A regional loan pool supplies schools and therapy rooms with equipment for children and teenagers who cannot stand unaided. It needs a mobile supine standing frame with electric tilt. One carer lays the user down flat, secures feet, knees, hips and chest, then raises the user to standing with a handset. The user also needs a tray to work at.

The pool owns the frames, refits them for each new user and pays for repairs. Its technicians carry ordinary hand tools, and want worn parts to come off without cutting or welding. Frames live indoors and are wiped with disinfectant every day. Users arrive by bed or by hoist. If mains power fails, the user must still come down.

The maker is a tube and sheet-metal workshop with an upholstery bench. It has no electronics staff, and cannot pay for a large set of steel moulds.

| Need | Target or limit |
|---|---|
| User | 1.35 to 1.65 m tall, up to 70 kg |
| Tilt | flat to upright, 0 to 90°, in 40 to 90 s |
| Duty | one raise and one lowering every 30 minutes |
| Lying surface when flat | 750 to 950 mm above the floor |
| Doorway | 800 mm clear |
| Hoist legs under the base, user flat | 85 mm high |
| Slope without tipping, user flat | 10° |
| Frame's own mass | 60 kg at most |
| Whole weight on one foot | 690 N |
| Sideways lean at the hips | 300 N |
| Load on the tray's front edge | 200 N |
| Supply | 230 V, 130 W at most |
| Standard | IEC 60601-1 |
| Volume | 300 a year |
| Purchase price | below €7,000 |

## Design

**What the body asks of the frame**

Hips lie at about 0.53 of stature, so at 715 to 875 mm above the soles. Knees lie at 385 to 470 mm, and the middle of the head at 1,240 to 1,540 mm. One rigid board cannot follow that. The support is therefore split into back, pelvic, two thigh and two calf boards on a pair of telescoping tubes.

The back rises by 200 mm. The legs go down by 70 or up by 30, and each foot goes another 30 down in two steps. Growing both ways keeps the user's centre near the tilt axis.

**Where to hinge a lying person**

A hinge at the foot end is simple, but with a lying surface near 850 mm the user would end up standing 850 mm above the floor. Hung near the hips, the soles stand only 152 to 282 mm up. The axis sits at 682 mm, and the cushions then lie at 853 to 868 mm when flat.

Two posts carry the axis. They stand on a middle tube between two side rails. Straight rails would put each post 190 mm from its rail. Cranking the rails inward cuts that to 65 mm. If the middle tube took all 1,725 N of each post, without help from the braces, its bending would fall from 328 to 112 Nm, or from 122 to 42 MPa in 38 × 3 tube. The rails still spread to 660 mm between the front castors.

**One rod to raise 70 kg**

A linear actuator runs from a low bracket behind the axis to a yoke on the spine. Two actuators would need matching and cost twice as much. A single central one serves both tubes.

- Upright, the user's centre may lie 280 mm ahead of the axis: 70 × 9.81 × 0.28 = 192 Nm. The moving frame adds about 70 Nm. The lever is 112.6 mm, so the rod pulls 262 / 0.1126 = 2,330 N.
- Flat, with the user's centre taken 450 mm up the spine, 309 Nm plus about 88 Nm act on 279 mm. The rod pushes 1,420 N.

The actuator is ordered for 3,000 N both ways, because the larger load is a pull, and to hold a pull of 4,200 N at rest, for a load on the tray. The pins move from 501 to 850 mm apart, which uses 349 of a 350 mm stroke. At 5.8 mm/s that takes 60 s. A self-locking drive holds the user without a brake. At the 4,500 N cut-off, a 10 mm pin in double shear sees 29 MPa.

At 300 a year, and with no electronics staff, developing and certifying a drive would swallow the price. Actuator, control box, battery pack and handset are bought as one medical system.

**A pivot that survives welding**

Aluminium cheeks on the ends of the pivot bar carry bronze bushes on 14 mm stainless journals. Adding the 1,120 N weight to the 2,330 N rod pull and halving gives 1,725 N a bush, or 12 MPa on 14 × 10 mm. At the drive's cut-off it is about 2,800 N, or 20 MPa. Welding pulls the posts out of line, so both post sleeves are faced and reamed together afterwards.

**Tubes that slide, and stay clean**

The spine tubes are stainless, 35 mm outside, with the bore sized to 30.4 mm for 30 mm inner tubes. Polished stainless needs no coating that sliding would scrape off, and it takes daily wiping. The cover cloth is not yet specified, and blackened screws can rust: both must be chosen to withstand disinfectant. Stops keep 102 mm of the back tube and 85 mm of the leg tube engaged. The clamps on these tubes are milled aluminium, to save mass, and grip with set screws.

**All the weight on one foot**

With the foot fully forward, 690 N acts 408 mm from the foot sleeve. A solid 20 mm square arm sees 690 × 408 / 1,333 = 211 MPa, which calls for S355. The 30 × 4 leg tube sees about 156 MPa. Its index holes stay inside the foot sleeve at every step. The ankle needs 690 × 0.108 = 75 Nm, held by two M8 screws on a slotted lug.

Each foot strap leaves 125 mm below its buckle to pull on. With the legs at their longest and the user upright, its free end hangs about 50 mm above the floor. Another 100 mm would reach the floor and could trip a carer.

**Holding the hips, yet letting the user in**

The pelvic pads lift off a catch pin and swing aside. A 300 N lean at 132 mm gives 40 Nm, so the pin, 13 mm from the hinge, takes about 3,050 N: 108 MPa in shear. The 8 mm S355 hinge flange sees an estimated 140 MPa, still to be tested.

**A tray on two bent arms**

The arms slide 170 mm in their sleeves. Fully out, the front edge is 745 mm from the sleeves, and each 16 mm bar sees 100 × 745 / 402 = 185 MPa. S235 would leave little reserve, so the arms are S355. That sum is for a load at mid-edge; near a corner one arm takes more, which is still to be calculated.

**What 300 a year pays for**

Frame parts are sawn, bent or laser-cut and welded in jigs. Sliding sleeves are stock tube, bored, drilled or broached to size. Powder takes up room, so bores on coated bars get 0.5 mm of play instead of 0.4. Boards are routed plywood. The clip that holds the electrical boxes is sintered in nylon, which spares a mould. The heel cup is a small polypropylene moulding. Cushions and pads are foamed in eight simple two-part moulds.

**Leads that follow the tilt**

Control box and battery pack ride on the actuator, so the motor and battery leads do not flex with the tilt. The mains and handset leads are coiled to take up the movement. All four plug in and run outside the tubes.

**Building and repairing it**

The base is welded, reamed and coated, then fitted with castors. The spine is built up on the bench, hung on the posts and pinned to the actuator. Boxes, back board, supports, belts and tray follow. Each cushioned board is upholstered before fitting and screwed on from behind, so a worn cushion leaves with its board. Two shoulder screws free the actuator, and two M10 bolts free the pivots.

**Check against the brief**

| Target | Verdict |
|---|---|
| User height | Missed at the short end. The belt can stand at 504 to 879 mm and the headrest's centre at about 1,190 to 1,580 mm, but the pelvic board meets the back board: with the headrest right for a 1.35 m user, the belt stays about 70 mm below the hips. The knee cups' centres reach 457 mm; being 115 mm high, the cups still cover the tallest user's knee. The back board must be about 70 mm shorter; at which end, and what room that leaves the tray arms and headrest, has to be worked out |
| Tilt, time | Time met: 60 s. Full 90° not shown: there is no stroke to spare at the upright end, where each millimetre lost costs 0.5° |
| Duty | Met: 120 s in 30 minutes is 6.7%; the actuator allows 10% |
| Lying surface | Met: 853 to 868 mm |
| Doorway | Met with castors trailing: 708 mm. Swivelled sideways they span about 870 mm, so the frame must be rolling straight first |
| Hoist legs | Met: 100 mm under the rear cross tube |
| Slope | To be tested; estimate 15° for the tallest user |
| Own mass | Missed: estimate 68 kg |
| One foot | To be tested: arm and leg tube stay below yield at every foot step, but the ankle grip, estimated at 105 Nm, and the set screws that hold leg length are not yet proven |
| Hip lean | To be tested: the catch pin is below yield, but the hinge flange and the grip of the width screw are not yet proven |
| Tray | To be tested. Upright, a 200 N outside load raises the rod's holding force to about 3,770 N, above its running rating. The actuator is therefore ordered to hold a pull of 4,200 N at rest, a tenth above that estimate, which may make it dearer; the tray is cleared before tilting |
| Supply | Met: 230 V, 130 W. If the mains fails, the battery still lowers the user: one stroke takes about 2 Wh of its 29 Wh |
| IEC 60601-1 | Drive ordered to it; whole frame to be tested |
| Price | Not costed, which must be done before release; the bought drive, stock tube and a single injection mould serve it, while the eight foam moulds count against it |

The mass is the price of steel tube, solid bars and many separate settings. Loading the frame into a van needs a ramp. Shedding 8 kg has no cheap cure: will the pool take 68 kg, plus what moving the rear castors adds, or pay for a frame made lighter throughout?

Other weak spots:
- The actuator has only 1 mm of spare stroke, all of it at the flat end, so the pins must be moved to leave room for the tolerances of frame and actuator.
- At the tallest setting, with the thigh boards fully up, 135 mm above them and 212 mm below them are unsupported. Longer boards or fillers have to be drawn.
- An estimated 610 N on the top of the extended back, when flat, lifts the front castors. Legs are let down first, but a carer may still sit there, so the rear castors must stand further back; how far has to be worked out, and it adds length and mass.

Open points, none of them yet in the model that follows:
- Holding up release: rear castors, back board, actuator pins, thigh gaps, cloth and screws, the tray's corner load and the costing, then every test named in the check above.
- Waiting for the buyer's answer: the mass.

design.py (build123d, millimetres) builds the pieces and their assembly, and ends with product, the parts list, where each made piece names the folder of its shop programs. Its other words: bodies: what moves as one, the first standing still; joins: how the copies of a body hold; joints: a tree, each at 0 in the pose drawn; flexible: thin and springy; stops: copies that meet at the end of a range; loops: pins that close a linkage; rolls: how it runs on the floor; springs: their two ends; cables: drawn only; order: each copy with the way it comes from, and how far; show: about six seconds of the product at work; along: threaded on before the wire is fixed; limbs: a latch, tab or flap that bends as part of its piece; carries: the load of its use; yearly: how many are made in a year; spec: the ratings, loads, sizes and flows of such a product; drives: what moves each axis; tools: tool points with their payload. Part 1 of 5:

FILE: design.py
"""Mobile supine standing frame with electric tilt."""
import math

from build123d import *


# The base stands in the floor's frame: x to the rear, z up.
# All that tilts is sized in the spine's frame: w forward from the tilt axis, y to the user's left, u up the spine.
# The actuator is sized in its own frame: r to the rear, y to the user's right, s from its lower pin along the rod.

# ---- Base
TUBE_WALL, HEAVY_WALL = 2, 3
RAIL_D, RAIL_BEND, RAIL_Z = 38, 114, 174
RAIL_PATH = [(-572, 330), (-125, 330), (197, 197), (570, 325)]
BOSS_INSET, BOSS_D, BOSS_SPIGOT, CASTOR_TOP = 23, 26, 20, 144
CROSS_D, CROSS_BEND = 25, 50
FRONT_CROSS_X, FRONT_CROSS_D = 32, 35  # 156 behind the rails' crank, so that the legs at full length stay 25 clear of it at 90 degrees
REAR_CROSS_X, REAR_CROSS_Z, REAR_CROSS_FLAT = 385, 113, 150
KEEL_KNEE = (255, 128)
PIVOT_X, PIVOT_Z, POST_Y, POST_OVER = 5, 682, 140, 16
TIE_DROP, BRACE_DROP, BRACE_FOOT_X = 97, 388, -98  # drops are measured down the post from the pivot
CLIP_DROP, CLIP_EYE, CLIP_EYE_D, CLIP_STRAP = 435, (11, 3.5), 5, (10, 1)  # a cable clip behind each post
SLEEVE_D, SLEEVE_IN, SLEEVE_LENGTH, TIE_SLEEVE_D = 25, 118, 49.7, 14
JOURNAL_D, JOURNAL_LENGTH, BUSH_D = 14, 10.6, 18
LOWER_PIN = (296, 154)
SADDLE_LENGTH, SADDLE_T, SADDLE_BOLTS, SADDLE_START, LUG_T = 88, 2.5, (22, 74), 26, 8
WHEEL_D, WHEEL_WIDTH, TRAIL = 125, 32, 42

# ---- Spine
LEAN = 10  # back from upright, so the boards stand at 80 degrees
TUBE_W, TUBE_Y, SLIDING_PLAY = 53, 115, 0.4  # the play of a machined bore on a drawn tube, which is true to 0.2
COATED_PLAY, COATED_TUBE_PLAY = 0.5, 0.6  # of a machined bore round a bar, and round a tube, that carries 0.08 of powder
# Every sleeve is stock tube to EN 10305 with the wall named here. Its bore is bored, drilled or broached to size once all is welded to it.
OUTER_D, OUTER_WALL, OUTER_U, SLEEVE_WALL = 35, 2.5, (-211, 307), 4
INNER_D, BACK_WALL, LEG_WALL, BACK_TUBE_U, LEG_TUBE_U, STOP_D = 30, 2.5, 4, (5, 633), (-512, -56), 8
LEG_LOCK_U, LEG_COLLAR_HEIGHT, BACK_STOP_U, YOKE_DOG = -201, 20, 282, (5.5, 2)
COLLAR, BAR_SCREWS, BAR_WALL, BAR_POCKET_HALF, BAR_RELIEF = (42, 6), (-10, 10), 6, 86, (69, 80)
BAR_W, BAR_HALF, BAR_HEIGHT, CHEEK_T, CHEEK_SCREWS = (29, 84), 170, 40, 8, (41, 72)
CLAMP_D, CLAMP_HEIGHT, CLAMP_STEM, CLAMP_FOOT_T, CLAMP_LAND = 52, 32, 24, 12, 7
CLAMP_PITCH, SMALL_PITCH, T_NUT = 62, 52, (7.5, 9, 19, 1.3)  # the board screws pass beside the rings, into T-nuts under the cushions
THIGH_CLAMP_U, KNEE_U, CALF_CLAMP_U, HIP_CLAMP_U, TRAY_U, CHEST_U, TOP_CLAMP_U = -66, -175, -350, 192, 323, 496, 597
YOKE_U, YOKE_SLEEVE, YOKE_LENGTH, YOKE_TUBE, YOKE_WALL, YOKE_SCREWS, YOKE_LOCK = 258, 42, 64, 30, 3, (-12, 12), (10, 16)
UPPER_PIN = (-27, 280)
ROD_LUG_T, ROD_LUG_GAP = 5, 15
BACK_TRAVEL, HIP_LIFT = 200, 170
LEG_TRAVEL, FOOT_STEP, FOOT_STEPS = (-70, 30), 15, 2  # both legs slide together, and each foot goes two holes further down
THIGH_SLIDE, THIGH_NUT, THIGH_LEDGE, THIGH_SLOT = 80, (CLAMP_PITCH + 2 * CLAMP_LAND, 18, 5), 8, 6.6  # each thigh board slides up on its clamp, under a nut plate in a recess

# ---- Boards and cushions: corners are (y, u, radius)
PLY, EDGE_ROUND, CLOTH, WEBBING = 15, 3, 1, 1.5
HARNESS_BEND, TAIL_BEND, FOOT_STRAP_BEND, LOOP_BEND = 12, 40, 3, 2.25
BOARD_W, BACK_W = 115, 125
THIGH_OUTLINE = [(-70, -178, 28), (70, -178, 28), (70, 28, 36), (-70, 28, 36)]
CALF_OUTLINE = [(-85, -423, 28), (85, -423, 28), (70, -210, 28), (-70, -210, 28)]
HIP_OUTLINE = [(-112, 85, 30), (112, 85, 30), (112, 260, 30), (-112, 260, 30)]
BACK_HALF = [(135, 295, 30), (135, 590, 24), (188, 590, 24), (188, 303, 50), (290, 303, 50), (290, 722, 135)]
BACK_OUTLINE = BACK_HALF + [(-y, u, r) for y, u, r in reversed(BACK_HALF)]
LEG_CUSHION, HIP_CUSHION, BACK_CUSHION = (17, 24), (17, 20), (25, 20)  # height of the side band, radius of the crown
HIP_STRAP_U, HIP_STRAP_BEND = 217, HIP_CUSHION[1] + CLOTH + WEBBING / 2
CHEST_SCREWS_Y, CHEST_BLOCK_Y = (46, 68), 36
HARNESS_U, HARNESS_SCREWS, HARNESS_Y, HARNESS_WIDTH, HARNESS_T = 703, (-100, -40, 40, 100), (78, -122), 25, 4
STRAP_PLATE, STRAP_SCREW_PITCH = (26, 18), 13  # clamps the end of a strap
WING_STAYS = [((186, 688), (220, 575)), ((162, 688), (161, 612))]

# ---- Pelvic supports
SHEET, ARM_T = 3, 6
HIP_PLATE_U, HIP_PLATE_HALF, HIP_WEB_T, HIP_BOLT_Y, HIP_BOLT_U = (98, 245), 90, 5, 70, (110, 226)
HIP_RAIL_W, HIP_RAIL_Y, HIP_RAIL_D, HIP_RAIL_WALL, HIP_RAIL_BOSS, HIP_RAIL_PIN = 80, 53, 18, 2.5, 14, 5
HIP_SLIDE, HIP_SLIDE_CORNER, HIP_SLIDE_LENGTH, HIP_BOX, HIP_BOX_WALL, HIP_BOX_CORNER, HIP_BOX_U, HIP_KNOB_Y = 16, 3, 180, 20, 2, 3, (160, 140), 25
HIP_TRAVEL = (-58, 17)  # a gap of 200 to 350 between the pads
HINGE_W, HINGE_Y, HINGE_U, HINGE_GAP, HINGE_BLOCK = 100, 171, (72, 243), (100, 192), (28, 27)
HINGE_SCREWS, HINGE_LEG_SCREW, HINGE_WEB, HINGE_BACK_Y, HINGE_LEG, HINGE_FLANGE_T = (217, 234), 81, 3, 156, 37, 8
HINGE_PIN_U = (85, 205)  # a plain pin, which the lower screw keeps in
BARREL_D, HIP_SWING = 22, 76
CAM_FLAT, CAM_FRONT, CAM_REACH = 12, 16, 20  # at the narrowest setting the cam lies behind the pelvic board
CATCH_R, CATCH_D, CATCH_PIN, CATCH_DEPTH, CATCH_LIFT, SPRING_SEAT = 13, 6, 20, 5, 6, (14, 20)  # the pad is lifted off a pin to swing away
CATCH_SPRING = {"wire": 1.2, "outer": 13, "active_coils": 8, "free_length": 40, "fitted_length": SPRING_SEAT[1] + CATCH_LIFT}
HIP_PAD_Y, BELT_U, BELT_WIDTH, HIP_ARM_HEIGHT, HIP_ARM_END, HIP_PAD_SCREWS = 196, 161, 38, 36, 262, (186, 252)
HIP_PAD_OUTLINE = [(172, -98, 36), (278, -98, 36), (294, 0, 200), (278, 98, 36), (172, 98, 36)]
PAD_ROUND, HIP_PAD_FOAM, CHEST_PAD_FOAM = 10, 21, 12
BELT_BUCKLE, STRAP_BUCKLE = (50, 5, 14), (40, 6, 13)  # cam buckles: length, floor and height
BELT_Y, CLASP_MOUTH, CLASP_HALF, CLASP_PRONG, CLASP_TRAVEL = HIP_PAD_Y + ARM_T + BELT_BUCKLE[1] + WEBBING / 2, 12, 38, 26, 28
BELT_W, BELT_FOLD_W, BELT_BEND = 349, 154, 30
BELT_LOOP_Y, BELT_LOOP, CLASP_BAR, BELT_TACK_Y = (24, 62), 6, 7, (70, 100)  # the end goes round the clasp's bar and is bar-tacked behind the belt
BELT_PAD = (8, 88)
BUCKLE_W, BUCKLE_SCREWS, TAIL_ROOT = 219, (-18, 9), 30
TAIL_PATH = [(0, 0), (45, 0), (305, 43), (445, 43)]

# ---- Chest supports
CHEST_BRACKET_Y, CHEST_BRACKET_W, CHEST_BRACKET_HEIGHT, CHEST_TIP, CHEST_HEEL = 139, 25, 44, 278, 4
CHEST_KNOB_Y, CHEST_TRAVEL, CHEST_SLOT_PITCH, CHEST_PAD_SCREWS = 78, 40, 12, ((222, 12), (250, -12))
CHEST_RIVETS = [(108, s * 13) for s in (1, -1)]
CHEST_PAD_OUTLINE = [(192, -58, 26), (322, -58, 44), (322, 58, 44), (192, 58, 26)]

# ---- Headrest
HEAD_HOLDER_U, HEAD_HOLDER, STEM_W, STEM_D = 665, (26, SMALL_PITCH + 2 * CLAMP_LAND, 46), 111, 14
HEAD_AT, HEAD_DROOP, HEAD_SLEEVE, HEAD_BAR = (55, 812), 6, (-25, 45), (-112, 79)
STEM_KNEE, NECK_AT, NECK_ARM, NECK_REACH, NECK_LUG_T, HEAD_ANGLE = (STEM_W, 712), (-14, -22), 24, 38, 5, 15
HEAD_PATH = [(268, 122), (100, 80), (100, -80), (268, -122)]
HEAD_PAD, HEAD_SHELL_HEIGHT = (36, 150, 55), 80  # thickness, height and bend of the pad

# ---- Tray: x forward and z up from its pivot
TRAY_PIVOT_W, TRAY_KNOB_W, TRAY_BLOCK_Y, TRAY_TIE_D, TRAY_TIE_SEAT = 57, 2, (92, 143), 14, 20
TRAY_ARM_D, TRAY_ARM_Z, TRAY_ARM_FRONT, TRAY_ARM_END, TRAY_ARM_DIMPLE = 16, 26, 365, -278, 4
TRAY_TRAVEL, TRAY_CATCH_D, TRAY_STOP_R, TRAY_STOP_D = 170, 6, 32, 6
TRAY_SLEEVE_D, TRAY_SLEEVE_WALL, TRAY_SLEEVE_X, TRAY_WING_X, TRAY_TILT = 25, 5, (-95, 10), -72, 10
TRAY_SEAT, TRAY_LEVER_Y, TRAY_SCREWS = (56, 120, 32), 30, (38, 96)
TRAY_WIDTH, TRAY_DEPTH, TRAY_X, TRAY_T, TRAY_BAY = 600, 320, (124, 585), 12, 175
RIM_T, RIM_HEIGHT, RIM_GROOVE, RIM_INSET = 12, 35, 4, 16
SIDE_RIM_X, SIDE_RIM, FRONT_RIM = 362, 345, 500

# ---- Knee supports
KNEE_ARM_W, KNEE_ARM_D, KNEE_ANGLE, KNEE_PIN_D, KNEE_PIN_ROOM = 86, 16, 20, 6, 15.5
KNEE_JAW, KNEE_PINCH, KNEE_SLIT = 27, 18.5, 2  # from the arm's axis to the jaws' end and to their screw
KNEE_ROD_Y, KNEE_ROD_W, KNEE_ROD_END_Y, KNEE_ROD_D, ROD_BEND = 233, (-65, 365), 85, 14, 30
SLIDE_D, KNEE_SLEEVE_W, KNEE_LEVER_W = 22, (45, 147), 137
KNEE_TRAVEL, KNEE_FLAT, KNEE_FLAT_OVER = (-22, 100), 1, 3  # the sleeve's lever bears on a flat of the rod, whose ends meet its screw and stop the travel
KNEE_Y, KNEE_BLOCK, STUB_D, STUB_DROP, STUB_W, KNEE_CUP_RISE = 122, (24, 22, -38), 12, 18, (332, 395), -5
KNEE_PATH = [(258, 51), (320, 51), (320, -51), (258, -51)]
KNEE_PAD, KNEE_SHELL_HEIGHT = (18, 115, 40), 85
KNEE_STRAP_WIDTH, KNEE_STRAP_W, KNEE_SHELL_W, KNEE_ANCHOR, KNEE_LAP_Y = 70, 196, 260, (270, 17), 9

# ---- Legs and feet
CALF_SLEEVE_U, FOOT_SLEEVE_U, FOOT_SLEEVE_D = (-415, -333), (-517, -415), 38
LEG_TIE_W, LEG_TIE_D, LEG_TIE_SEAT, STAY, STAY_LENGTH, STAY_RISE, STAY_HUB = 18, 12, 20, 16, 142, 17, (24, 30)
FOOT_LOCK_U, FOOT_LOCK_PITCH, FOOT_LOCK = -453, 22, (10, 14)
STAY_WALL, STAY_CORNER, SLIDER_WALL, BOX_CORNER = 1.5, 2, 2.5, 3
FOOT_ARM_U, FOOT_ARM, FOOT_ARM_CORNER, FOOT_ARM_END, SLIDER, SLIDER_W, FOOT_WING_W = -505, 20, 1, 335, 25, (195, 348), 236
ANKLE, ANKLE_ARM, FOOT_ANGLE, FOOT_LUG_T, FOOT_BRACKET_T, FOOT_BRACKET_WIDTH = (292, -473), 40, 10, 4, 5, 68
ANKLE_HOLE = 8.2  # two M8 screws clamp each foot's angle
SOLE_PLATE_T, SOLE_PLATE_HALF, FOOT_SCREW_Y = 4, 51, 25
SOLE_U, HEEL_W, HEEL_R, FOOT_SCREWS = -430, 248, 48, (250, 300)
TOES = [(428, -42, 22), (434, -9, 15), (428, 17, 14), (417, 39, 13), (402, 55, 12)]
HEEL_CUP_HEIGHT, HEEL_CUP_FLOOR, HEEL_CUP_WALL, HEEL_CUP_DRAFT, HEEL_CUP_END = 85, 4, 3.2, 2, 345
HEEL_CUP_NOSE, HEEL_CUP_LEAN = 42, 4  # the height of its front edge, which leans by so many degrees where the mould's halves shut on each other
HEEL_CUP_LAND = 12  # of the floor's edge stands upright, so that the gate is cut off flush
FOOT_STRAP_W, FOOT_STRAP_WIDTH, FOOT_STRAP_HALF, FOOT_STRAP_SCREW_Y, STRAP_BUCKLE_U, STRAP_END_U = 285, 25, 60, 42, -385, -530  # its free end stays clear of the floor with the legs at full length

# ---- Tilt drive: actuator, control box, battery pack and handset are one maker's certified system, bought complete
PIN_D, PIN_THREAD, PIN_HEAD, WASHER_T = 10, (8, 13), (16, 7, 5), 1.6  # shoulder screws to ISO 7379
BUILT_IN, STROKE, OVERRUN = 500, 350, 2  # as ordered: between the eyes when closed, between its limit switches, and on to its hard stops
FORK_D, FORK_FLATS, FLANGE_S, HOUSING_D, HOUSING_TOP = 24, 20, (18, 24), 48, 116
MOTOR_AT, MOTOR_D, MOTOR_Y, MOTOR_SEAM_Y, MOTOR_TAPER, MOTOR_GLAND_X = (24, 66), 60, (-27, 122), 26, 1.75, 10
CASE_SCREW, CASE_SCREW_PITCH, CASE_SCREW_SEAT = (4, 16), 36, (8, 8)  # the two dark screws that close the gear housing
ROD_D, ROD_LENGTH, ROD_PLAY, PISTON, EYE_FLATS = 22, 425, 0.05, (30, 34), 14.4
GUIDE_R, GUIDE_OFFSET, GUIDE_S = 19, 13, (92, 472)
CAP_S, OUTLET = (459, 476), (45, 95, 9)
BEAD, BEADS_S, FORK_FOOT = (1, 3), (100, 464), ((24, 6), (30, 4))  # case and cap hold the tube by a bead each, and the case holds the fork by its square foot
LEAD_D, MAINS_LEAD_D, GLAND_LENGTH, GROMMET, SEAM = 4.5, 5.5, 16, (12, 12), 0.6
TAG_AT, TAG_SIZE, TAG_T = (70, 90, 330), (22, 30), 0.3  # the rating flag on the mains lead
CLIP_S, CLIP_EARS_R, CLIP_EARS_S, CLIP_EAR_T, CLIP_GAP = (133, 230), (-29, 42), (141, 222), 6.2, 0.3
CLIP_LIP = 8  # between the ears its wall ends so far past the tube's middle, on a land of 2
CARRIER_T, CARRIER_R, CARRIER_S, CARRIER_LIP = 4, (-40, 56), (118, 412), 70
CASE_CORNER, CASE_DRAFT, CASE_RIM, CASE_POST_INSET, CASE_BOLT_HOLE, CASE_WASHER_T = 10, 1, (3.5, 5.5, 2.5), 11, 5.5, 1  # the rim's width, and its height on base and lid
PEG_HOLE, PEG_PLAY, PEG_LENGTH, PEG_PITCH = 6, 0.4, 3.5, 80  # two pegs under each box locate it on the carrier
CONTROL_AT, CONTROL_SIZE, CONTROL_DEPTHS = (14, 191), (86, 142), (50, 55)
BATTERY_AT, BATTERY_SIZE, BATTERY_DEPTHS = (6, 340), (90, 120), (58, 58)
SOCKET, HANDSET_SOCKET, LID_SOCKETS = (17, 1.5, 9, 10.5), (29, -12), [(13, -44), (-13, -20), (13, -20)]  # its collar's diameter and height, its bore and depth
LOWERING_KEY_AT, PINHOLE = (0, 26), (3, 4)  # the emergency lowering key is sunk in the lid, and pressed with a pen
BATTERY_OUTLET, VENT_AT = (22, -30), (0, 51)
HANDSET_Y, HANDSET_SIZE, HANDSET_DEPTHS, HANDSET_DROP, HANDSET_POSTS = -62, (54, 155), (10, 12), 66, (40, -30)
KEYS, KEY_D, KEY_HEIGHT, KEY_SEAT = [(-13, 60), (13, 60)], 14, 4, 2.5
HANDSET_FIELD, HANDSET_FIELD_DEPTH = (-22, 22, -56, 71, 5), 0.4  # the sunk field of its face, round the keys

LEAD_IN = 0.5  # the chamfer at the mouth of a bore
PITCH = {3: 0.5, 4: 0.7, 5: 0.8, 6: 1, 8: 1.25, 10: 1.5, 12: 1.75}
LOW, HIGH = (Align.CENTER, Align.CENTER, Align.MIN), (Align.CENTER, Align.CENTER, Align.MAX)
X, Y, Z = Vector(1, 0, 0), Vector(0, 1, 0), Vector(0, 0, 1)
SIDES = (1, -1)  # the user's left, then right


# ---- Geometry that follows from the sizes
def polar(radius, degrees):
    return Vector(radius * math.cos(math.radians(degrees)), radius * math.sin(math.radians(degrees)))


def at(origin, z=Z, x=None):
    """A place whose z axis points along z."""
    z = Vector(z).normalized()
    return Location(Plane(Vector(origin), x_dir=x if x is not None else (X if abs(z.X) < 1e-6 else Y.cross(z) if abs(z.Y) < 1e-6 else Z.cross(z)), z_dir=z))


def point(place, *local):
    return (place * Pos(*local)).position


def way(place, local):
    return point(place, Vector(local)) - place.position


def corners(points, closed=True):
    """For each corner: the point, its radius, and the directions in and out."""
    p = [Vector(q[0], q[1]) for q in points]
    for k, q in enumerate(points):
        into, out = (p[k] - p[k - 1]).normalized(), (p[(k + 1) % len(p)] - p[k]).normalized()
        if not closed:
            into, out = out if k == 0 else into, into if k == len(p) - 1 else out
        yield p[k], q[2] if len(q) > 2 else 0, into, out


def grown(points, by, closed=True):
    """The same corners, moved to the right of their run: outward, if they run counter-clockwise."""
    moved = []
    for p, r, a, b in corners(points, closed):
        q = p + (a + b).cross(Z) * by / (1 + a.dot(b))
        moved.append((q.X, q.Y, r + math.copysign(1, a.cross(b).Z) * by if r else 0))
    return moved


def bent(path, radius):
    """A path with that radius at each corner that has none of its own."""
    return [(*path[0][:2], 0), *((*p[:2], p[2] if len(p) > 2 and p[2] else radius) for p in path[1:-1]), (*path[-1][:2], 0)]


def rail_at(x):
    """The centre of the right rail at x on one of its straights, and its direction there."""
    a, b = next((Vector(*a, RAIL_Z), Vector(*b, RAIL_Z)) for a, b in zip(RAIL_PATH, RAIL_PATH[1:]) if x <= b[0])
    return a + (b - a) * (x - a.X) / (b.X - a.X), (b - a).normalized()


def rail_bend_centre(k):
    p, _, a, b = list(corners(RAIL_PATH, False))[k]
    return p + (b - a).normalized() * RAIL_BEND / math.cos(math.radians(a.get_angle(b) / 2))


def across(v, side):
    """A point or direction of the base's right half, on the given side."""
    return Vector(v.X, -side * v.Y, v.Z)


WAIST = Vector(rail_bend_centre(2).X, rail_bend_centre(2).Y - RAIL_BEND, RAIL_Z)
PIVOT = Vector(PIVOT_X, 0, PIVOT_Z)
POST_UP = (PIVOT - Vector(WAIST.X, 0, RAIL_Z)).normalized()
POST_LENGTH = (PIVOT - Vector(WAIST.X, 0, RAIL_Z)).length
RAIL_ENDS = [(Vector(*RAIL_PATH[0], RAIL_Z), -X), (Vector(*RAIL_PATH[-1], RAIL_Z), rail_at(RAIL_PATH[-1][0])[1])]
STEMS = [end - out * BOSS_INSET for end, out in RAIL_ENDS]
FRONT_CROSS_Y, FRONT_CROSS_WAY = rail_at(FRONT_CROSS_X)[0].Y, rail_at(FRONT_CROSS_X)[1]
REAR_CROSS_Y, REAR_CROSS_WAY = rail_at(REAR_CROSS_X)[0].Y, rail_at(REAR_CROSS_X)[1]
REAR_CROSS_PATH = [(-REAR_CROSS_Y, RAIL_Z), (-REAR_CROSS_FLAT, REAR_CROSS_Z), (REAR_CROSS_FLAT, REAR_CROSS_Z), (REAR_CROSS_Y, RAIL_Z)]
KEEL_PATH = [(WAIST.X, RAIL_Z), KEEL_KNEE, (REAR_CROSS_X, REAR_CROSS_Z)]
KEEL_WAY = Vector(REAR_CROSS_X - KEEL_KNEE[0], 0, REAR_CROSS_Z - KEEL_KNEE[1]).normalized()
SADDLE = at(Vector(KEEL_KNEE[0], 0, KEEL_KNEE[1]) + KEEL_WAY * SADDLE_START, KEEL_WAY.cross(Y), KEEL_WAY)
SADDLE_TOP = (CROSS_D + SLIDING_PLAY) / 2 + SADDLE_T  # with room for the powder on both
SADDLE_PATH = [(-SADDLE_TOP + SADDLE_T / 2, -12), (-SADDLE_TOP + SADDLE_T / 2, SADDLE_TOP - SADDLE_T / 2), (SADDLE_TOP - SADDLE_T / 2, SADDLE_TOP - SADDLE_T / 2), (SADDLE_TOP - SADDLE_T / 2, -12)]
BRACE_TOP, (BRACE_FOOT, BRACE_RAIL) = PIVOT + Y * POST_Y - POST_UP * BRACE_DROP, rail_at(BRACE_FOOT_X)
BRACE_LENGTH = (BRACE_TOP - BRACE_FOOT).length
BRACES = {s: at(across(BRACE_FOOT, s), across(BRACE_TOP - BRACE_FOOT, s)) for s in SIDES}

SPINE = Pos(PIVOT) * Rot(0, LEAN, 0) * Rot(0, 0, 180)
TRAY = Pos(point(SPINE, TRAY_PIVOT_W, 0, TRAY_U)) * Rot(0, 0, 180)
HEAD = SPINE * Pos(HEAD_AT[0], 0, HEAD_AT[1]) * Rot(0, HEAD_DROOP, 0)
PLUMB = way(SPINE.inverse(), -Z)


def rod_pin(tilt):
    """The upper actuator pin, with the spine turned back by tilt degrees."""
    return point(Pos(PIVOT) * Rot(0, LEAN + tilt, 0), -UPPER_PIN[0], 0, UPPER_PIN[1])


FOOT_PIN = Vector(LOWER_PIN[0], 0, LOWER_PIN[1])
TILT_RANGE = (-LEAN, 90 - LEAN)
OPEN, SPAN, CLOSED = ((rod_pin(t) - FOOT_PIN).length for t in (TILT_RANGE[0], 0, TILT_RANGE[1]))
ACTUATOR = at(FOOT_PIN, rod_pin(0) - FOOT_PIN)
MOTOR = ACTUATOR * at((MOTOR_AT[0], 0, MOTOR_AT[1]), Y)
CASE_Y = GUIDE_R + CARRIER_T
CONTROL = ACTUATOR * at((CONTROL_AT[0], CASE_Y + CONTROL_DEPTHS[0], CONTROL_AT[1]), -Y)  # x to the rear, y along the rod, z to the floor of the base shell
BATTERIES = ACTUATOR * at((BATTERY_AT[0], CASE_Y + BATTERY_DEPTHS[0], BATTERY_AT[1]), -Y)
OVER = Rot(0, 180, 0)
TRAY_TIE = point(SPINE, TRAY_KNOB_W, HANDSET_Y, TRAY_U)
HOOK_T, HOOK_BEND = 0.6, 3
HANDSET = at(TRAY_TIE + Vector(TRAY_TIE_D / 2 + HOOK_T + HANDSET_DEPTHS[0], 0, -HANDSET_DROP), X, Y)
HOOK_HALF = (TRAY_TIE_D + HOOK_T) / 2
HOOK_PATH = [(HOOK_HALF, HANDSET_POSTS[0] - HANDSET_DROP - 8), (HOOK_HALF, HOOK_HALF), (-HOOK_HALF, HOOK_HALF), (-HOOK_HALF, -1.5), (1 - HOOK_HALF, -4.8), (-2 - HOOK_HALF, -10)]

TRAY_PLATE_Y = TRAY_BLOCK_Y[1]
TRAY_CATCH_X = TRAY_SLEEVE_X[0] - TRAY_TRAVEL - TRAY_CATCH_D / 2
TRAY_ARM_Y = TRAY_PLATE_Y + SHEET + TRAY_SLEEVE_D / 2
HIP_SLIDE_W, HIP_FLANGE_Y = BOARD_W - HIP_BOX / 2, HINGE_BACK_Y - HINGE_FLANGE_T
HIP_CLAMP_TOP = HIP_CLAMP_U + CLAMP_HEIGHT / 2
HIP_RAIL_PIN_U = HIP_CLAMP_U - CLAMP_HEIGHT / 2 - HIP_LIFT - HIP_RAIL_PIN / 2
HIP_RAIL_U = (HIP_RAIL_PIN_U - 13, HIP_PLATE_U[1])
BARREL_LENGTH = HINGE_GAP[1] - HINGE_GAP[0] - ARM_T - CATCH_LIFT
HIP_ARM_Y = HIP_PAD_Y + ARM_T / 2 - HINGE_Y
HIP_ARM_PATH = [tuple(polar(BARREL_D / 2, 30))[:2], (HIP_ARM_Y / math.tan(math.radians(30)), HIP_ARM_Y), (HIP_ARM_END - HINGE_W, HIP_ARM_Y)]
BELT_PATH = [(BELT_FOLD_W, 0), (294, 0, BELT_BEND), (BELT_W, -80, BELT_BEND), *((w, y - BELT_Y, LOOP_BEND) for w, y in (
    (BELT_W, BELT_LOOP_Y[0]), (BELT_W - BELT_LOOP, BELT_LOOP_Y[0]), (BELT_W - BELT_LOOP, BELT_LOOP_Y[1]), *((BELT_W - WEBBING - 0.1, y) for y in BELT_TACK_Y)))]
FOLD_ANGLE = (90 - LEAN) / 2  # between the belt and the fold that lets its spare length hang plumb
FOLD_LENGTH = math.pi * (LOOP_BEND - 0.12 * WEBBING)
FOLD_WAY, FOLD_SHIFT = (PLUMB - X).normalized(), FOLD_LENGTH / math.tan(math.radians(FOLD_ANGLE))
FOLD = Plane((BELT_FOLD_W, LOOP_BEND, 0), x_dir=-Y, z_dir=FOLD_WAY)
TAIL = at(Vector(BELT_FOLD_W, 2 * LOOP_BEND, 0) + FOLD_WAY * FOLD_SHIFT, PLUMB.cross(Y), PLUMB)
BELT_PAD_PATH = grown([(305, -16), BELT_PATH[2][:2], (BELT_W, CLASP_HALF + CLASP_TRAVEL - BELT_Y)], (WEBBING + BELT_PAD[0]) / 2, False)
CHEST_PATH = [(CHEST_BRACKET_W - ARM_T / 2, CHEST_HEEL), (CHEST_BRACKET_W - ARM_T / 2, CHEST_BRACKET_Y + ARM_T / 2), (CHEST_TIP, CHEST_BRACKET_Y + ARM_T / 2)]
NECK_POINT = point(SPINE.inverse() * HEAD, NECK_AT[0], 0, NECK_AT[1])
NECK = at(NECK_POINT, -Y, Vector(STEM_KNEE[0], 0, STEM_KNEE[1]) - NECK_POINT)  # in the spine's frame; x runs down the stem
STEM_PATH = [(STEM_W, 595), STEM_KNEE, (point(NECK, NECK_REACH, 0, 0).X, point(NECK, NECK_REACH, 0, 0).Z)]
SHELL_T = 3
HEAD_SHELL_PATH = grown([(212, 108), *HEAD_PATH[1:3], (212, -108)], (HEAD_PAD[0] + SHELL_T) / 2, False)
KNEE_SHELL_PATH = grown([(KNEE_SHELL_W, KNEE_PATH[0][1]), *KNEE_PATH[1:3], (KNEE_SHELL_W, KNEE_PATH[3][1])], -(KNEE_PAD[0] + SHELL_T) / 2, False)
HEAD_SHELL_BEND, KNEE_SHELL_BEND = (pad[2] + (pad[0] + SHELL_T) / 2 for pad in (HEAD_PAD, KNEE_PAD))
BELT_PAD_BEND = BELT_BEND - (WEBBING + BELT_PAD[0]) / 2
KNEE_STRAP_HALF = KNEE_PATH[0][1] + KNEE_PAD[0] / 2 + SHELL_T + WEBBING / 2
KNEE_TAPE_PATH = grown([KNEE_SHELL_PATH[0][:2], KNEE_SHELL_PATH[1][:2], (KNEE_SHELL_PATH[1][0], KNEE_LAP_Y)], -(SHELL_T + WEBBING) / 2, False)
KNEE_TAPE_BEND = KNEE_SHELL_BEND + (SHELL_T + WEBBING) / 2
KNEE_STRAP_BEND, KNEE_LAP = KNEE_TAPE_BEND + WEBBING, [p[:2] for p in grown(KNEE_TAPE_PATH, -WEBBING, False)]
KNEE_STRAP_PATH = [(KNEE_ANCHOR[0] + STRAP_PLATE[1] / 2, -KNEE_STRAP_HALF), (KNEE_STRAP_W, -KNEE_STRAP_HALF), (KNEE_STRAP_W, KNEE_LAP[0][1]), *KNEE_LAP[1:]]
HARNESS_PATH = [(BACK_W - HARNESS_T - WEBBING / 2, HARNESS_U + 13), (BACK_W - HARNESS_T - WEBBING / 2, HARNESS_U - 18), (18, 641), (-20, 424)]
SOLE_UNDER = SOLE_U - PLY
STRAP_UNDER = SOLE_UNDER - SOLE_PLATE_T - WEBBING / 2
STRAP_OUT = FOOT_STRAP_HALF + STRAP_BUCKLE[1] + WEBBING
STRAP_ROOT = FOOT_STRAP_SCREW_Y - STRAP_PLATE[1] / 2 - 2
FOOT_STRAP_PATH = [(-STRAP_ROOT, STRAP_UNDER), (-FOOT_STRAP_HALF, STRAP_UNDER), (-FOOT_STRAP_HALF, -350), (0, -322), (STRAP_OUT, -350), (STRAP_OUT, STRAP_END_U)]
LOOP_U, LOOP_Y, LOOP_TACK = STRAP_BUCKLE_U - STRAP_BUCKLE[0] / 2 + 6, STRAP_OUT - WEBBING, FOOT_STRAP_HALF + WEBBING + 0.1
BUCKLE_STRAP_PATH = [(STRAP_ROOT, STRAP_UNDER), (FOOT_STRAP_HALF, STRAP_UNDER), (FOOT_STRAP_HALF, LOOP_U), (LOOP_Y, LOOP_U), (LOOP_Y, LOOP_U - 8), (LOOP_TACK, LOOP_U - 16), (LOOP_TACK, LOOP_U - 46)]
CARRIER_PATH = [(GUIDE_R + CARRIER_T / 2, CARRIER_S[0]), (GUIDE_R + CARRIER_T / 2, CARRIER_S[1]), (GUIDE_R + CARRIER_LIP, CARRIER_S[1])]


# ---- Sketches and features that many pieces share
def outline(points, plane=Plane.XY):
    """A face through corners (x, y, radius)."""
    marks = []
    for p, r, a, b in corners(points):
        half = math.radians(a.get_angle(b) / 2)
        run = r * math.tan(half)
        marks.append((p - a * run, p + (b - a).normalized() * r * (1 / math.cos(half) - 1) if run else None, p + b * run))
    with BuildSketch(plane) as sketch:
        with BuildLine():
            for (start, middle, end), following in zip(marks, marks[1:] + marks[:1]):
                if middle is not None:
                    ThreePointArc(start, middle, end)
                if (following[0] - end).length > 1e-4:
                    Line(end, following[0])
        make_face()
    return sketch.sketch


def ribbon(path, thickness, radius, ends=0):
    """The section of a strip whose middle follows path."""
    sides = [grown(bent(path, radius), by, False) for by in (thickness / 2, -thickness / 2)]
    return outline([(x, y, r or ends) for x, y, r in sides[0] + sides[1][::-1]])


def lathe(points):
    """The half section (radius, z) of a round piece."""
    return outline(points, Plane.XZ)


def hole(where, into, d, depth):
    with Locations(at(where, -Vector(into))):
        Cylinder(d / 2, depth, align=HIGH, mode=Mode.SUBTRACT)


def tapped(where, into, d, depth):
    """A blind thread, with the core hole that runs on below it."""
    hole(where, into, d, depth)
    hole(where, into, d - PITCH[d], depth + 3 * PITCH[d])


def sunk(where, into, d, depth, head):
    """A hole with a countersink of 90 degrees."""
    hole(where, into, d, depth)
    with Locations(at(where, -Vector(into))):
        Cone(d / 2, head / 2, (head - d) / 2, align=HIGH, mode=Mode.SUBTRACT)


def bore(where, into, d, depth, both=False):
    """A hole with a lead-in at its mouth, or at both ends."""
    sunk(where, into, d, depth, d + 2 * LEAD_IN)
    if both:
        sunk(Vector(where) + into * depth, -into, d, depth, d + 2 * LEAD_IN)


def cope(where, axis, d):
    with Locations(at(where, axis)):
        Cylinder(d / 2, 6 * d, mode=Mode.SUBTRACT)


def slot(a, b, width, plane=Plane.XY):
    a, b = Vector(*a), Vector(*b)
    with BuildSketch(plane) as sketch:
        SlotCenterPoint((a + b) / 2, b, width)
    return sketch.sketch


def arc_slot(centre, radius, middle, half, width):
    with BuildSketch() as sketch:
        with BuildLine(mode=Mode.PRIVATE) as line:
            CenterArc(centre, radius, middle - half, 2 * half)
        SlotArc(line.line.edge(), width)
    return sketch.sketch


def rect(x0, x1, y0, y1, r=0):
    return [(x0, y0, r), (x1, y0, r), (x1, y1, r), (x0, y1, r)]


def grid(pitches):
    return [(i * pitches[0] / 2, j * pitches[1] / 2) for i in SIDES for j in SIDES]


def tube(d, wall, z0, z1):
    with BuildPart() as piece:
        with BuildSketch(Plane.XY.offset(z0)):
            Circle(d / 2)
            if wall:
                Circle(d / 2 - wall, mode=Mode.SUBTRACT)
        extrude(amount=z1 - z0)
    return piece.part


def sleeve_wall(d, rod, play=SLIDING_PLAY):
    """What is left of a wall when the bore has been sized."""
    return round((d - rod - play) / 2, 2)


def box_tube(side, wall, radius, z0, z1):
    with BuildPart() as piece:
        with BuildSketch(Plane.XY.offset(z0)):
            RectangleRounded(side, side, radius)
            RectangleRounded(side - 2 * wall, side - 2 * wall, radius - wall, mode=Mode.SUBTRACT)
        extrude(amount=z1 - z0)
    return piece.part


def bent_tube(path, d, wall, radius):
    with BuildPart() as piece:
        with BuildLine() as line:
            FilletPolyline(*(p[:2] for p in path), radius=radius)
        with BuildSketch(Plane(Vector(*path[0][:2]), z_dir=Vector(*path[1][:2]) - Vector(*path[0][:2]))):
            Circle(d / 2)
            if wall:
                Circle(d / 2 - wall, mode=Mode.SUBTRACT)
        sweep(path=line.line)
    return piece.part


def trimmed(path, start, end):
    """The path of a coped tube, cut back at both ends so that its ears keep a land."""
    ends = [Vector(*a) + (Vector(*b) - Vector(*a)).normalized() * by for a, b, by in ((path[0], path[1], start), (path[-1], path[-2], end))]
    return [tuple(ends[0])[:2], *path[1:-1], tuple(ends[1])[:2]]


def strip(path, thickness, radius, width):
    with BuildPart() as piece:
        extrude(ribbon(path, thickness, radius), amount=width / 2, both=True)
    return piece.part


def slab(points, thickness):
    with BuildPart() as piece:
        extrude(outline(points), amount=thickness)
    return piece.part


# ---- Base
EAR = 6
ARM_BEND = 10 + ARM_T / 2
SLEEVE_R, SLEEVE_BORE = SLEEVE_D / 2 - 0.1, 10.2
SLEEVE_PROFILE = [(SLEEVE_BORE / 2, 0), (SLEEVE_R - LEAD_IN, 0), (SLEEVE_R, LEAD_IN), (SLEEVE_R, SLEEVE_LENGTH), (SLEEVE_BORE / 2, SLEEVE_LENGTH)]
MIDDLE_COPES = [((0, 0, z), X, RAIL_D) for z in (-WAIST.Y, WAIST.Y)]
POST_COPES = [((0, 0, -POST_LENGTH), Y, RAIL_D)]
BRACE_COPES = {s: [((0, 0, z), way(BRACES[s].inverse(), across(v, s)), RAIL_D) for z, v in ((0, BRACE_RAIL), (BRACE_LENGTH, POST_UP))] for s in SIDES}
FRONT_CROSS_COPES = [((0, 0, s * FRONT_CROSS_Y), Vector(FRONT_CROSS_WAY.X, 0, s * FRONT_CROSS_WAY.Y), RAIL_D) for s in SIDES]
REAR_CROSS_COPES = [((s * REAR_CROSS_Y, RAIL_Z, 0), Vector(s * REAR_CROSS_WAY.Y, 0, REAR_CROSS_WAY.X), RAIL_D) for s in SIDES]
KEEL_COPES = [((*KEEL_PATH[0], 0), Z, RAIL_D), ((*KEEL_PATH[-1], 0), Z, CROSS_D)]
YOKE_COPES = [((0, 0, z), X, YOKE_SLEEVE) for z in (-TUBE_Y, TUBE_Y)]
FOOT_ARM_COPES = [((0, 0, TUBE_W), X, FOOT_SLEEVE_D)]
KNEE_ARM_COPES = [((0, 0, KNEE_ROD_Y), X, SLIDE_D)]


def coped(stock, copes):
    with BuildPart() as piece:
        add(stock)
        for where, axis, d in copes:
            cope(where, axis, d)
    return piece.part


def make_right_rail():
    with BuildPart() as rail:
        add(bent_tube(RAIL_PATH, RAIL_D, HEAVY_WALL, RAIL_BEND))
        for stem in STEMS:
            hole((stem.X, stem.Y, -RAIL_D / 2), Z, BOSS_SPIGOT + 0.2, RAIL_D / 2)
    return rail.part


def make_left_rail():
    with BuildPart() as rail:
        add(make_right_rail())
        mirror(about=Plane.XZ, mode=Mode.REPLACE)
    return rail.part


def make_middle_tube():
    return coped(tube(RAIL_D, HEAVY_WALL, EAR - WAIST.Y, WAIST.Y - EAR), MIDDLE_COPES)


def make_front_cross_tube():
    return coped(tube(FRONT_CROSS_D, TUBE_WALL, EAR - FRONT_CROSS_Y, FRONT_CROSS_Y - EAR), FRONT_CROSS_COPES)


def make_rear_cross_tube():
    return coped(bent_tube(trimmed(REAR_CROSS_PATH, EAR, EAR), CROSS_D, HEAVY_WALL, CROSS_BEND), REAR_CROSS_COPES)


def make_keel_tube():
    """Solid, so that the saddle's bolts can be drawn tight."""
    with BuildPart() as keel:
        add(coped(bent_tube(trimmed(KEEL_PATH, EAR, EAR), CROSS_D, 0, CROSS_BEND), KEEL_COPES))
        for x in SADDLE_BOLTS:
            bolt = point(SADDLE, x, 0, 0)
            hole((bolt.X, bolt.Z, CROSS_D / 2), -Z, 8.5, CROSS_D)
    return keel.part


def make_post():
    with BuildPart() as post:
        add(coped(tube(RAIL_D, HEAVY_WALL, EAR - POST_LENGTH, POST_OVER), POST_COPES))
        hole((0, RAIL_D / 2, 0), -Y, SLEEVE_D, RAIL_D)
        hole((0, RAIL_D / 2, -TIE_DROP), -Y, TIE_SLEEVE_D, RAIL_D)
        hole((RAIL_D / 2, 0, -CLIP_DROP), -X, 4, RAIL_D / 2)
    return post.part


def make_brace(side):
    return coped(tube(CROSS_D, HEAVY_WALL, EAR, BRACE_LENGTH - EAR), BRACE_COPES[side])


def make_left_brace():
    return make_brace(1)


def make_right_brace():
    return make_brace(-1)


def make_post_cap():
    return tube(RAIL_D - 2, 0, 0, SHELL_T)


def make_castor_boss():
    shoulder = RAIL_Z - RAIL_D / 2 - CASTOR_TOP
    with BuildPart() as boss:
        revolve(lathe([(6, 0), (BOSS_D / 2 - 1, 0), (BOSS_D / 2, 1), (BOSS_D / 2, shoulder), (BOSS_SPIGOT / 2, shoulder), (BOSS_SPIGOT / 2, shoulder + 15), (BOSS_SPIGOT / 2 - 1, shoulder + 16), (6, shoulder + 16)]), Axis.Z)
    return boss.part


def spacer(d, bore, length, edge=0.5):
    with BuildPart() as piece:
        revolve(lathe([(bore / 2, 0), (d / 2 - edge, 0), (d / 2, edge), (d / 2, length - edge), (d / 2 - edge, length), (bore / 2, length)]), Axis.Z)
    return piece.part


def make_pivot_sleeve():
    """Both sleeves are faced and reamed in line once the base is welded."""
    with BuildPart() as sleeve:
        revolve(lathe(SLEEVE_PROFILE), Axis.Z)
    return sleeve.part


def make_tie_sleeve():
    return spacer(TIE_SLEEVE_D - 0.2, 8.5, RAIL_D, 0.3)


def make_pivot_journal():
    return spacer(JOURNAL_D - 0.1, 10.2, JOURNAL_LENGTH, 0.3)


def make_post_tie():
    half = POST_Y - RAIL_D / 2
    with BuildPart() as tie:
        add(tube(CROSS_D, 0, -half, half))
        for s in SIDES:
            tapped((0, 0, s * half), -s * Z, 8, 25)
    return tie.part


def make_actuator_saddle():
    with BuildPart() as saddle:
        add(strip(SADDLE_PATH, SADDLE_T, 1.5 * SADDLE_T, SADDLE_LENGTH))
        for x in SADDLE_BOLTS:
            hole((SADDLE_TOP, 0, x - SADDLE_LENGTH / 2), -X, 8.5, 2 * SADDLE_TOP)
    return saddle.part


def make_actuator_lug():
    pin = point(SADDLE.inverse(), FOOT_PIN)
    with BuildPart() as lug:
        extrude(outline([(0, SADDLE_TOP), (SADDLE_LENGTH - 6, SADDLE_TOP), (SADDLE_LENGTH - 6, SADDLE_TOP + 3), (pin.X + 4, pin.Z + 11, 8), (0, pin.Z + 11, 11)]), amount=LUG_T / 2, both=True)
        hole((pin.X, pin.Z, LUG_T / 2), -Z, PIN_D + 0.1, LUG_T)
    return lug.part


# ---- Spine
def make_spine_tube():
    """The screws that pin the yoke, and that stop and lock the inner tubes, pass through its wall."""
    with BuildPart() as spine:
        add(tube(OUTER_D, sleeve_wall(OUTER_D, INNER_D), *OUTER_U))
        for u in YOKE_SCREWS:
            hole((-OUTER_D / 2, 0, YOKE_U + u), X, 8.2, OUTER_D / 2)
            hole((OUTER_D / 2, 0, YOKE_U + u), -X, YOKE_DOG[0] + 0.1, OUTER_D / 2)
        for u, d in ((LEG_LOCK_U, 8.2), (BACK_STOP_U, 6.5)):
            hole((0, OUTER_D / 2, u), -Y, d, OUTER_D)
    return spine.part


def make_spine_collar():
    """Welded to the spine tube, which hangs on the pivot bar by it."""
    return tube(COLLAR[0], sleeve_wall(COLLAR[0], OUTER_D), 0, COLLAR[1])


BACK_SLOT = ((0, BACK_STOP_U - BACK_TRAVEL), (0, BACK_STOP_U), 6.2)


def make_back_tube():
    """The stop screw runs in a slot on its inner side, where bending doesn't strain it, and keeps 102 in the spine tube."""
    with BuildPart() as back:
        add(tube(INNER_D, BACK_WALL, *BACK_TUBE_U))
        extrude(slot(*BACK_SLOT, Plane.XZ), amount=INNER_D / 2, mode=Mode.SUBTRACT)
    return back.part


def make_leg_collar():
    """Carries the stop screw and the lock screw of a leg tube, so that the knee clamp is free to slide."""
    with BuildPart() as collar:
        add(spacer(CLAMP_D, OUTER_D + SLIDING_PLAY, LEG_COLLAR_HEIGHT))
        hole((0, CLAMP_D / 2, LEG_COLLAR_HEIGHT / 2), -Y, 8, CLAMP_D)
    return collar.part


LEG_SLOT = ((0, LEG_LOCK_U - LEG_TRAVEL[1]), (0, LEG_LOCK_U - LEG_TRAVEL[0]), STOP_D + 0.2)


def make_leg_tube():
    """The stop screw runs in a slot on its inner side, where bending doesn't strain it, and keeps 85 in the spine tube."""
    with BuildPart() as leg:
        add(tube(INNER_D, LEG_WALL, *LEG_TUBE_U))
        extrude(slot(*LEG_SLOT, Plane.XZ), amount=INNER_D / 2, mode=Mode.SUBTRACT)
        for k in range(FOOT_STEPS + 1):
            hole((-INNER_D / 2, 0, FOOT_LOCKS[1] - k * FOOT_STEP), X, 6.2, INNER_D)
    return leg.part


BAR_RELIEF_OUTLINE = rect(BAR_RELIEF[0], BAR_W[1] + 10, -BAR_RELIEF[1], BAR_RELIEF[1], 9)

def make_pivot_bar():
    """Hollowed from below between the tubes, and set back there to let the pelvic rails pass."""
    with BuildPart() as bar:
        extrude(outline(rect(*BAR_W, -BAR_HALF, BAR_HALF)), amount=BAR_HEIGHT / 2, both=True)
        extrude(outline(BAR_RELIEF_OUTLINE), amount=BAR_HEIGHT, both=True, mode=Mode.SUBTRACT)
        extrude(outline(rect(BAR_W[0] + BAR_WALL, BAR_RELIEF[0] - BAR_WALL, -BAR_POCKET_HALF, BAR_POCKET_HALF, 9), Plane.XY.offset(-BAR_HEIGHT / 2)), amount=BAR_HEIGHT - BAR_WALL, mode=Mode.SUBTRACT)
        for s in SIDES:
            bore((TUBE_W, s * TUBE_Y, BAR_HEIGHT / 2), -Z, OUTER_D + SLIDING_PLAY, BAR_HEIGHT, both=True)
            for u in BAR_SCREWS:
                hole((BAR_W[1], s * TUBE_Y, u), -X, 8, BAR_W[1] - TUBE_W)
            for w in CHEEK_SCREWS:
                tapped((w, s * BAR_HALF, 0), -s * Y, 8, 20)
    return bar.part


def make_pivot_cheek():
    half = BAR_HEIGHT / 2
    with BuildPart() as cheek:
        extrude(outline([(BAR_W[1], -half, 2), (BAR_W[1], half, 2), (22, half, 10), (-14, 10, 12), (-14, -10, 12), (22, -half, 10)]), amount=CHEEK_T)
        bore((0, 0, 0), Z, BUSH_D, CHEEK_T)
        for w in CHEEK_SCREWS:
            sunk((w, 0, CHEEK_T), -Z, 8.5, CHEEK_T, 18)
    return cheek.part


def keyhole(d, reach, pitch):
    """A ring round a spine tube, a stem, and a foot for a board."""
    stem, thick, wide = CLAMP_STEM / 2, CLAMP_FOOT_T, pitch + 2 * CLAMP_LAND
    half = [(0, -stem), (reach - thick, -stem, 6), (reach - thick, -wide / 2, 2), (reach, -wide / 2, 2)]
    with BuildSketch() as sketch:
        add(outline(half + [(p[0], -p[1], *p[2:]) for p in reversed(half)]))
        Circle(d / 2)
        fillet([v for v in sketch.vertices() if abs(abs(v.Y) - stem) < 1e-6 and v.X < d / 2], 6)
    return sketch.sketch


def clamp_body():
    reach = BOARD_W - TUBE_W
    with BuildPart() as clamp:
        extrude(keyhole(CLAMP_D, reach, CLAMP_PITCH), amount=CLAMP_HEIGHT / 2, both=True)
        bore((0, 0, CLAMP_HEIGHT / 2), -Z, OUTER_D + SLIDING_PLAY, CLAMP_HEIGHT, both=True)
        hole((0, CLAMP_D / 2, 0), -Y, 8, CLAMP_D / 2)
        for s in SIDES:
            hole((reach, s * CLAMP_PITCH / 2, 0), -X, 6.6, CLAMP_FOOT_T)
    return clamp.part


def make_board_clamp():
    with BuildPart() as clamp:
        add(clamp_body())
        hole((-CLAMP_D / 2, 0, 0), X, 8, CLAMP_D / 2)
    return clamp.part


def make_pelvic_clamp():
    """A ring on the spine tube with an arm in which a pelvic rail slides."""
    w, y, boss = HIP_RAIL_W - TUBE_W, HIP_RAIL_Y - TUBE_Y, HIP_RAIL_BOSS
    with BuildPart() as clamp:
        with BuildSketch() as sketch:
            add(outline([(-12, 0), (-12, y + 2 * boss, 20), (w - 22, y + 6, 10), (w - 22, y - boss, 6), (w + boss, y - boss, 10), (w + boss, y + boss, 20), (16, y + 2 * boss, 10), (16, 0)]))
            Circle(CLAMP_D / 2)
            fillet([v for v in sketch.vertices() if abs(Vector(v).length - CLAMP_D / 2) < 1e-4 and v.Y < -1], 6)
        extrude(amount=CLAMP_HEIGHT / 2, both=True)
        bore((0, 0, CLAMP_HEIGHT / 2), -Z, OUTER_D + SLIDING_PLAY, CLAMP_HEIGHT, both=True)
        bore((w, y, CLAMP_HEIGHT / 2), -Z, HIP_RAIL_D + COATED_PLAY, CLAMP_HEIGHT, both=True)
        hole((0, CLAMP_D / 2, 0), -Y, 8, CLAMP_D / 2)
        hole((w - 22, y, 0), X, 6, 22)
    return clamp.part


def make_calf_clamp():
    tie = LEG_TIE_W - TUBE_W
    with BuildPart() as clamp:
        add(clamp_body())
        with BuildSketch() as ear:
            add(outline(rect(tie - 13, -10, -14, 14, 5)))
            Circle(CLAMP_D / 2)
            fillet([v for v in ear.vertices() if abs(abs(v.Y) - 14) < 1e-6 and v.X > -CLAMP_D / 2], 6)
            Circle(CLAMP_D / 2, mode=Mode.SUBTRACT)
        extrude(amount=CLAMP_HEIGHT / 2, both=True)
        bore((tie, -14, 0), Y, LEG_TIE_D + 0.1, LEG_TIE_SEAT)
        hole((tie - 13, -4, 0), X, 6, 13)
    return clamp.part


def make_knee_clamp():
    """Its slit jaws pinch the bare knee arm: the M8 screw at 18 Nm holds 55 Nm, and a knee's push of 300 N asks 33 at most. It fits either side."""
    arm, low = KNEE_ARM_W - TUBE_W, -CLAMP_HEIGHT / 2
    with BuildPart() as clamp:
        with BuildSketch() as sketch:
            add(outline(rect(0, arm + KNEE_JAW, -16, 16, 4)))
            Circle(CLAMP_D / 2)
            fillet([v for v in sketch.vertices() if abs(abs(v.Y) - 16) < 1e-6 and v.X < CLAMP_D / 2], 6)
        extrude(amount=CLAMP_HEIGHT / 2, both=True)
        bore((0, 0, CLAMP_HEIGHT / 2), -Z, OUTER_D + SLIDING_PLAY, CLAMP_HEIGHT, both=True)
        for out in (Y, -X, -Y):
            hole(out * CLAMP_D / 2, -out, 8, CLAMP_D / 2)
        bore((arm, 16, 0), -Y, KNEE_ARM_D + 0.1, 32, both=True)
        hole((arm, 0, low), Z, KNEE_PIN_ROOM, -low)  # the stop pin's room
        hole((arm + KNEE_PINCH, 0, low), Z, 8, CLAMP_HEIGHT)
        hole((arm + KNEE_PINCH, 0, low), Z, 8.5, -low)
        extrude(outline(rect(arm, arm + 2 * KNEE_JAW, -20, 20)), amount=KNEE_SLIT / 2, both=True, mode=Mode.SUBTRACT)
    return clamp.part


def make_top_clamp():
    reach, d, height = BACK_W - TUBE_W, 42, BACK_TUBE_U[1] + 4 - TOP_CLAMP_U
    with BuildPart() as clamp:
        extrude(keyhole(d, reach, SMALL_PITCH), amount=28)
        Cylinder(d / 2, height, align=LOW)
        bore((0, 0, 0), Z, INNER_D + SLIDING_PLAY, height - 4)
        hole((-d / 2, 0, 14), X, 6, d / 2)
        for s in SIDES:
            hole((reach, s * SMALL_PITCH / 2, 14), -X, 6.6, CLAMP_FOOT_T)
    return clamp.part


def make_chest_block():
    """Its ledge reaches well inside the knob, so that the bracket has a long heel to bear on; a key reaches the board screws through it."""
    front, back, inner, knob = BACK_W - TUBE_W, CHEST_BRACKET_W - TUBE_W, CHEST_BLOCK_Y - TUBE_Y, CHEST_KNOB_Y - TUBE_Y
    foot, ledge = front - CLAMP_FOOT_T, back + 14
    with BuildPart() as block:
        extrude(outline([(back, inner, 2), (ledge, inner, 2), (ledge, -22, 6), (foot, -22, 6), (foot, inner, 2), (front, inner, 2), (front, 4, 2), (36, 4, 10), (20, 22, 10), (back, 22, 9)]), amount=17, both=True)
        bore((0, 0, 17), -Z, INNER_D + SLIDING_PLAY, 34, both=True)
        hole((0, 22, 0), -Y, 6, 22)
        hole((back, knob, 0), X, 6, ledge - back)
        for s in SIDES:
            bore((back, knob, s * CHEST_SLOT_PITCH), X, 4, 10)
        for y in CHEST_SCREWS_Y:
            hole((back, y - TUBE_Y, 0), X, 6.6, front - back)
    return block.part


def make_tray_clamp():
    inner, outer, knob = TRAY_BLOCK_Y[0] - TUBE_Y, TRAY_BLOCK_Y[1] - TUBE_Y, TRAY_KNOB_W - TUBE_W
    with BuildPart() as clamp:
        extrude(outline([(knob - 13, inner, 5), (23, inner, 20), (23, outer, 8), (knob - 13, outer, 5)]), amount=CLAMP_HEIGHT / 2, both=True)
        bore((0, 0, CLAMP_HEIGHT / 2), -Z, INNER_D + SLIDING_PLAY, CLAMP_HEIGHT, both=True)
        hole((23, 0, 0), -X, 8, 23)
        hole((TRAY_PIVOT_W - TUBE_W, outer, 0), -Y, 6, outer)
        tapped((knob, outer, 0), -Y, 6, 15)
        bore((TRAY_PIVOT_W - TRAY_STOP_R - TUBE_W, outer, 0), -Y, TRAY_STOP_D, 12)
        bore((knob, inner, 0), Y, TRAY_TIE_D + COATED_PLAY, TRAY_TIE_SEAT)
    return clamp.part


def make_tray_tie():
    half = TRAY_BLOCK_Y[0] + TRAY_TIE_SEAT
    return tube(TRAY_TIE_D, 0, -half, half)


def make_yoke_sleeve():
    """Two dog-point screws in front pin it to the spine tube for good."""
    with BuildPart() as sleeve:
        add(tube(YOKE_SLEEVE, sleeve_wall(YOKE_SLEEVE, OUTER_D), -YOKE_LENGTH / 2, YOKE_LENGTH / 2))
        for u in YOKE_SCREWS:
            hole((-YOKE_SLEEVE / 2, 0, u), X, 8.5, YOKE_SLEEVE)
        hole((0, -YOKE_SLEEVE / 2, BACK_STOP_U - YOKE_U), Y, 6.5, YOKE_SLEEVE / 2)
    return sleeve.part


def lock_bar(section, pitch, d):
    """A flat that is welded along a sleeve and carries two screws."""
    thick, wide = section
    with BuildPart() as lock:
        extrude(outline(rect(-thick / 2, thick / 2, -wide / 2, wide / 2)), amount=pitch, both=True)
        for s in SIDES:
            hole((-thick / 2, 0, s * pitch / 2), X, d, thick)
    return lock.part


def make_yoke_lock():
    return lock_bar(YOKE_LOCK, YOKE_SCREWS[1] - YOKE_SCREWS[0], 8)


def make_yoke_tube():
    return coped(tube(YOKE_TUBE, YOKE_WALL, EAR - TUBE_Y, TUBE_Y - EAR), YOKE_COPES)


def make_rod_lug():
    pin = Vector(UPPER_PIN[0] - TUBE_W, UPPER_PIN[1] - YOKE_U)
    with BuildPart() as lug:
        with BuildSketch():
            add(outline([(23, -23, 22), (23, 23, 22), (pin.X - 14, pin.Y + 16, 13), (pin.X - 14, pin.Y - 10, 13), (-10, -23, 22)]))
            Circle(YOKE_TUBE / 2 + 0.15, mode=Mode.SUBTRACT)
        extrude(amount=ROD_LUG_T / 2, both=True)
        hole((pin.X, pin.Y, ROD_LUG_T / 2), -Z, PIN_D + 0.1, ROD_LUG_T)
    return lug.part


# ---- Boards, cushions and pads
def board(points, bolts, pilots=()):
    """Plywood with rounded edges; its T-nuts lie under the cushion, so it is upholstered on the bench and screwed on from behind."""
    with BuildPart() as piece:
        extrude(outline(points), amount=PLY)
        fillet(piece.edges().group_by(Axis.Z)[0], EDGE_ROUND)
        for y, u in bolts:
            hole((y, u, 0), Z, T_NUT[0], PLY)
        for y, u in pilots:
            hole((y, u, 0), Z, 2.8, 12)
    return piece.part


def pair(y, u, pitch=CLAMP_PITCH):
    return [(y + s * pitch / 2, u) for s in SIDES]


THIGH_BOLTS, CALF_BOLTS = pair(0, THIGH_CLAMP_U), pair(0, CALF_CLAMP_U)
HIP_BOLTS = [(s * HIP_BOLT_Y, u) for s in SIDES for u in HIP_BOLT_U]
BACK_BOLTS = [b for s in SIDES for b in pair(s * TUBE_Y, TOP_CLAMP_U + 14, SMALL_PITCH) + [(s * y, CHEST_U) for y in CHEST_SCREWS_Y]] + pair(0, HEAD_HOLDER_U, SMALL_PITCH)
HARNESS_BOLTS = [(y, HARNESS_U) for y in HARNESS_SCREWS]
STAY_SCREWS = [(s * y, u) for s in SIDES for stay in WING_STAYS for y, u in stay]


THIGH_SLOTS = [((y, u - THIGH_SLIDE), (y, u), THIGH_SLOT) for y, u in THIGH_BOLTS]
THIGH_RECESS = rect(-THIGH_NUT[0] / 2 - 1, THIGH_NUT[0] / 2 + 1, THIGH_CLAMP_U - THIGH_SLIDE - THIGH_NUT[1] / 2 - 1, THIGH_CLAMP_U + THIGH_NUT[1] / 2 + 1, 5)


def make_thigh_board():
    with BuildPart() as piece:
        add(board(THIGH_OUTLINE, []))
        extrude(outline(THIGH_RECESS, Plane.XY.offset(THIGH_LEDGE)), amount=PLY, mode=Mode.SUBTRACT)
        for ends in THIGH_SLOTS:
            extrude(slot(*ends), amount=PLY, mode=Mode.SUBTRACT)
    return piece.part


def make_thigh_nut_plate():
    long, wide, thick = THIGH_NUT
    with BuildPart() as plate:
        add(slab(rect(-long / 2, long / 2, -wide / 2, wide / 2, 5), thick))
        for s in SIDES:
            hole((s * CLAMP_PITCH / 2, 0, 0), Z, 6, thick)
    return plate.part


def make_calf_board():
    return board(CALF_OUTLINE, CALF_BOLTS)


def make_pelvic_board():
    return board(HIP_OUTLINE, HIP_BOLTS)


def make_back_board():
    return board(BACK_OUTLINE, BACK_BOLTS + HARNESS_BOLTS, STAY_SCREWS)
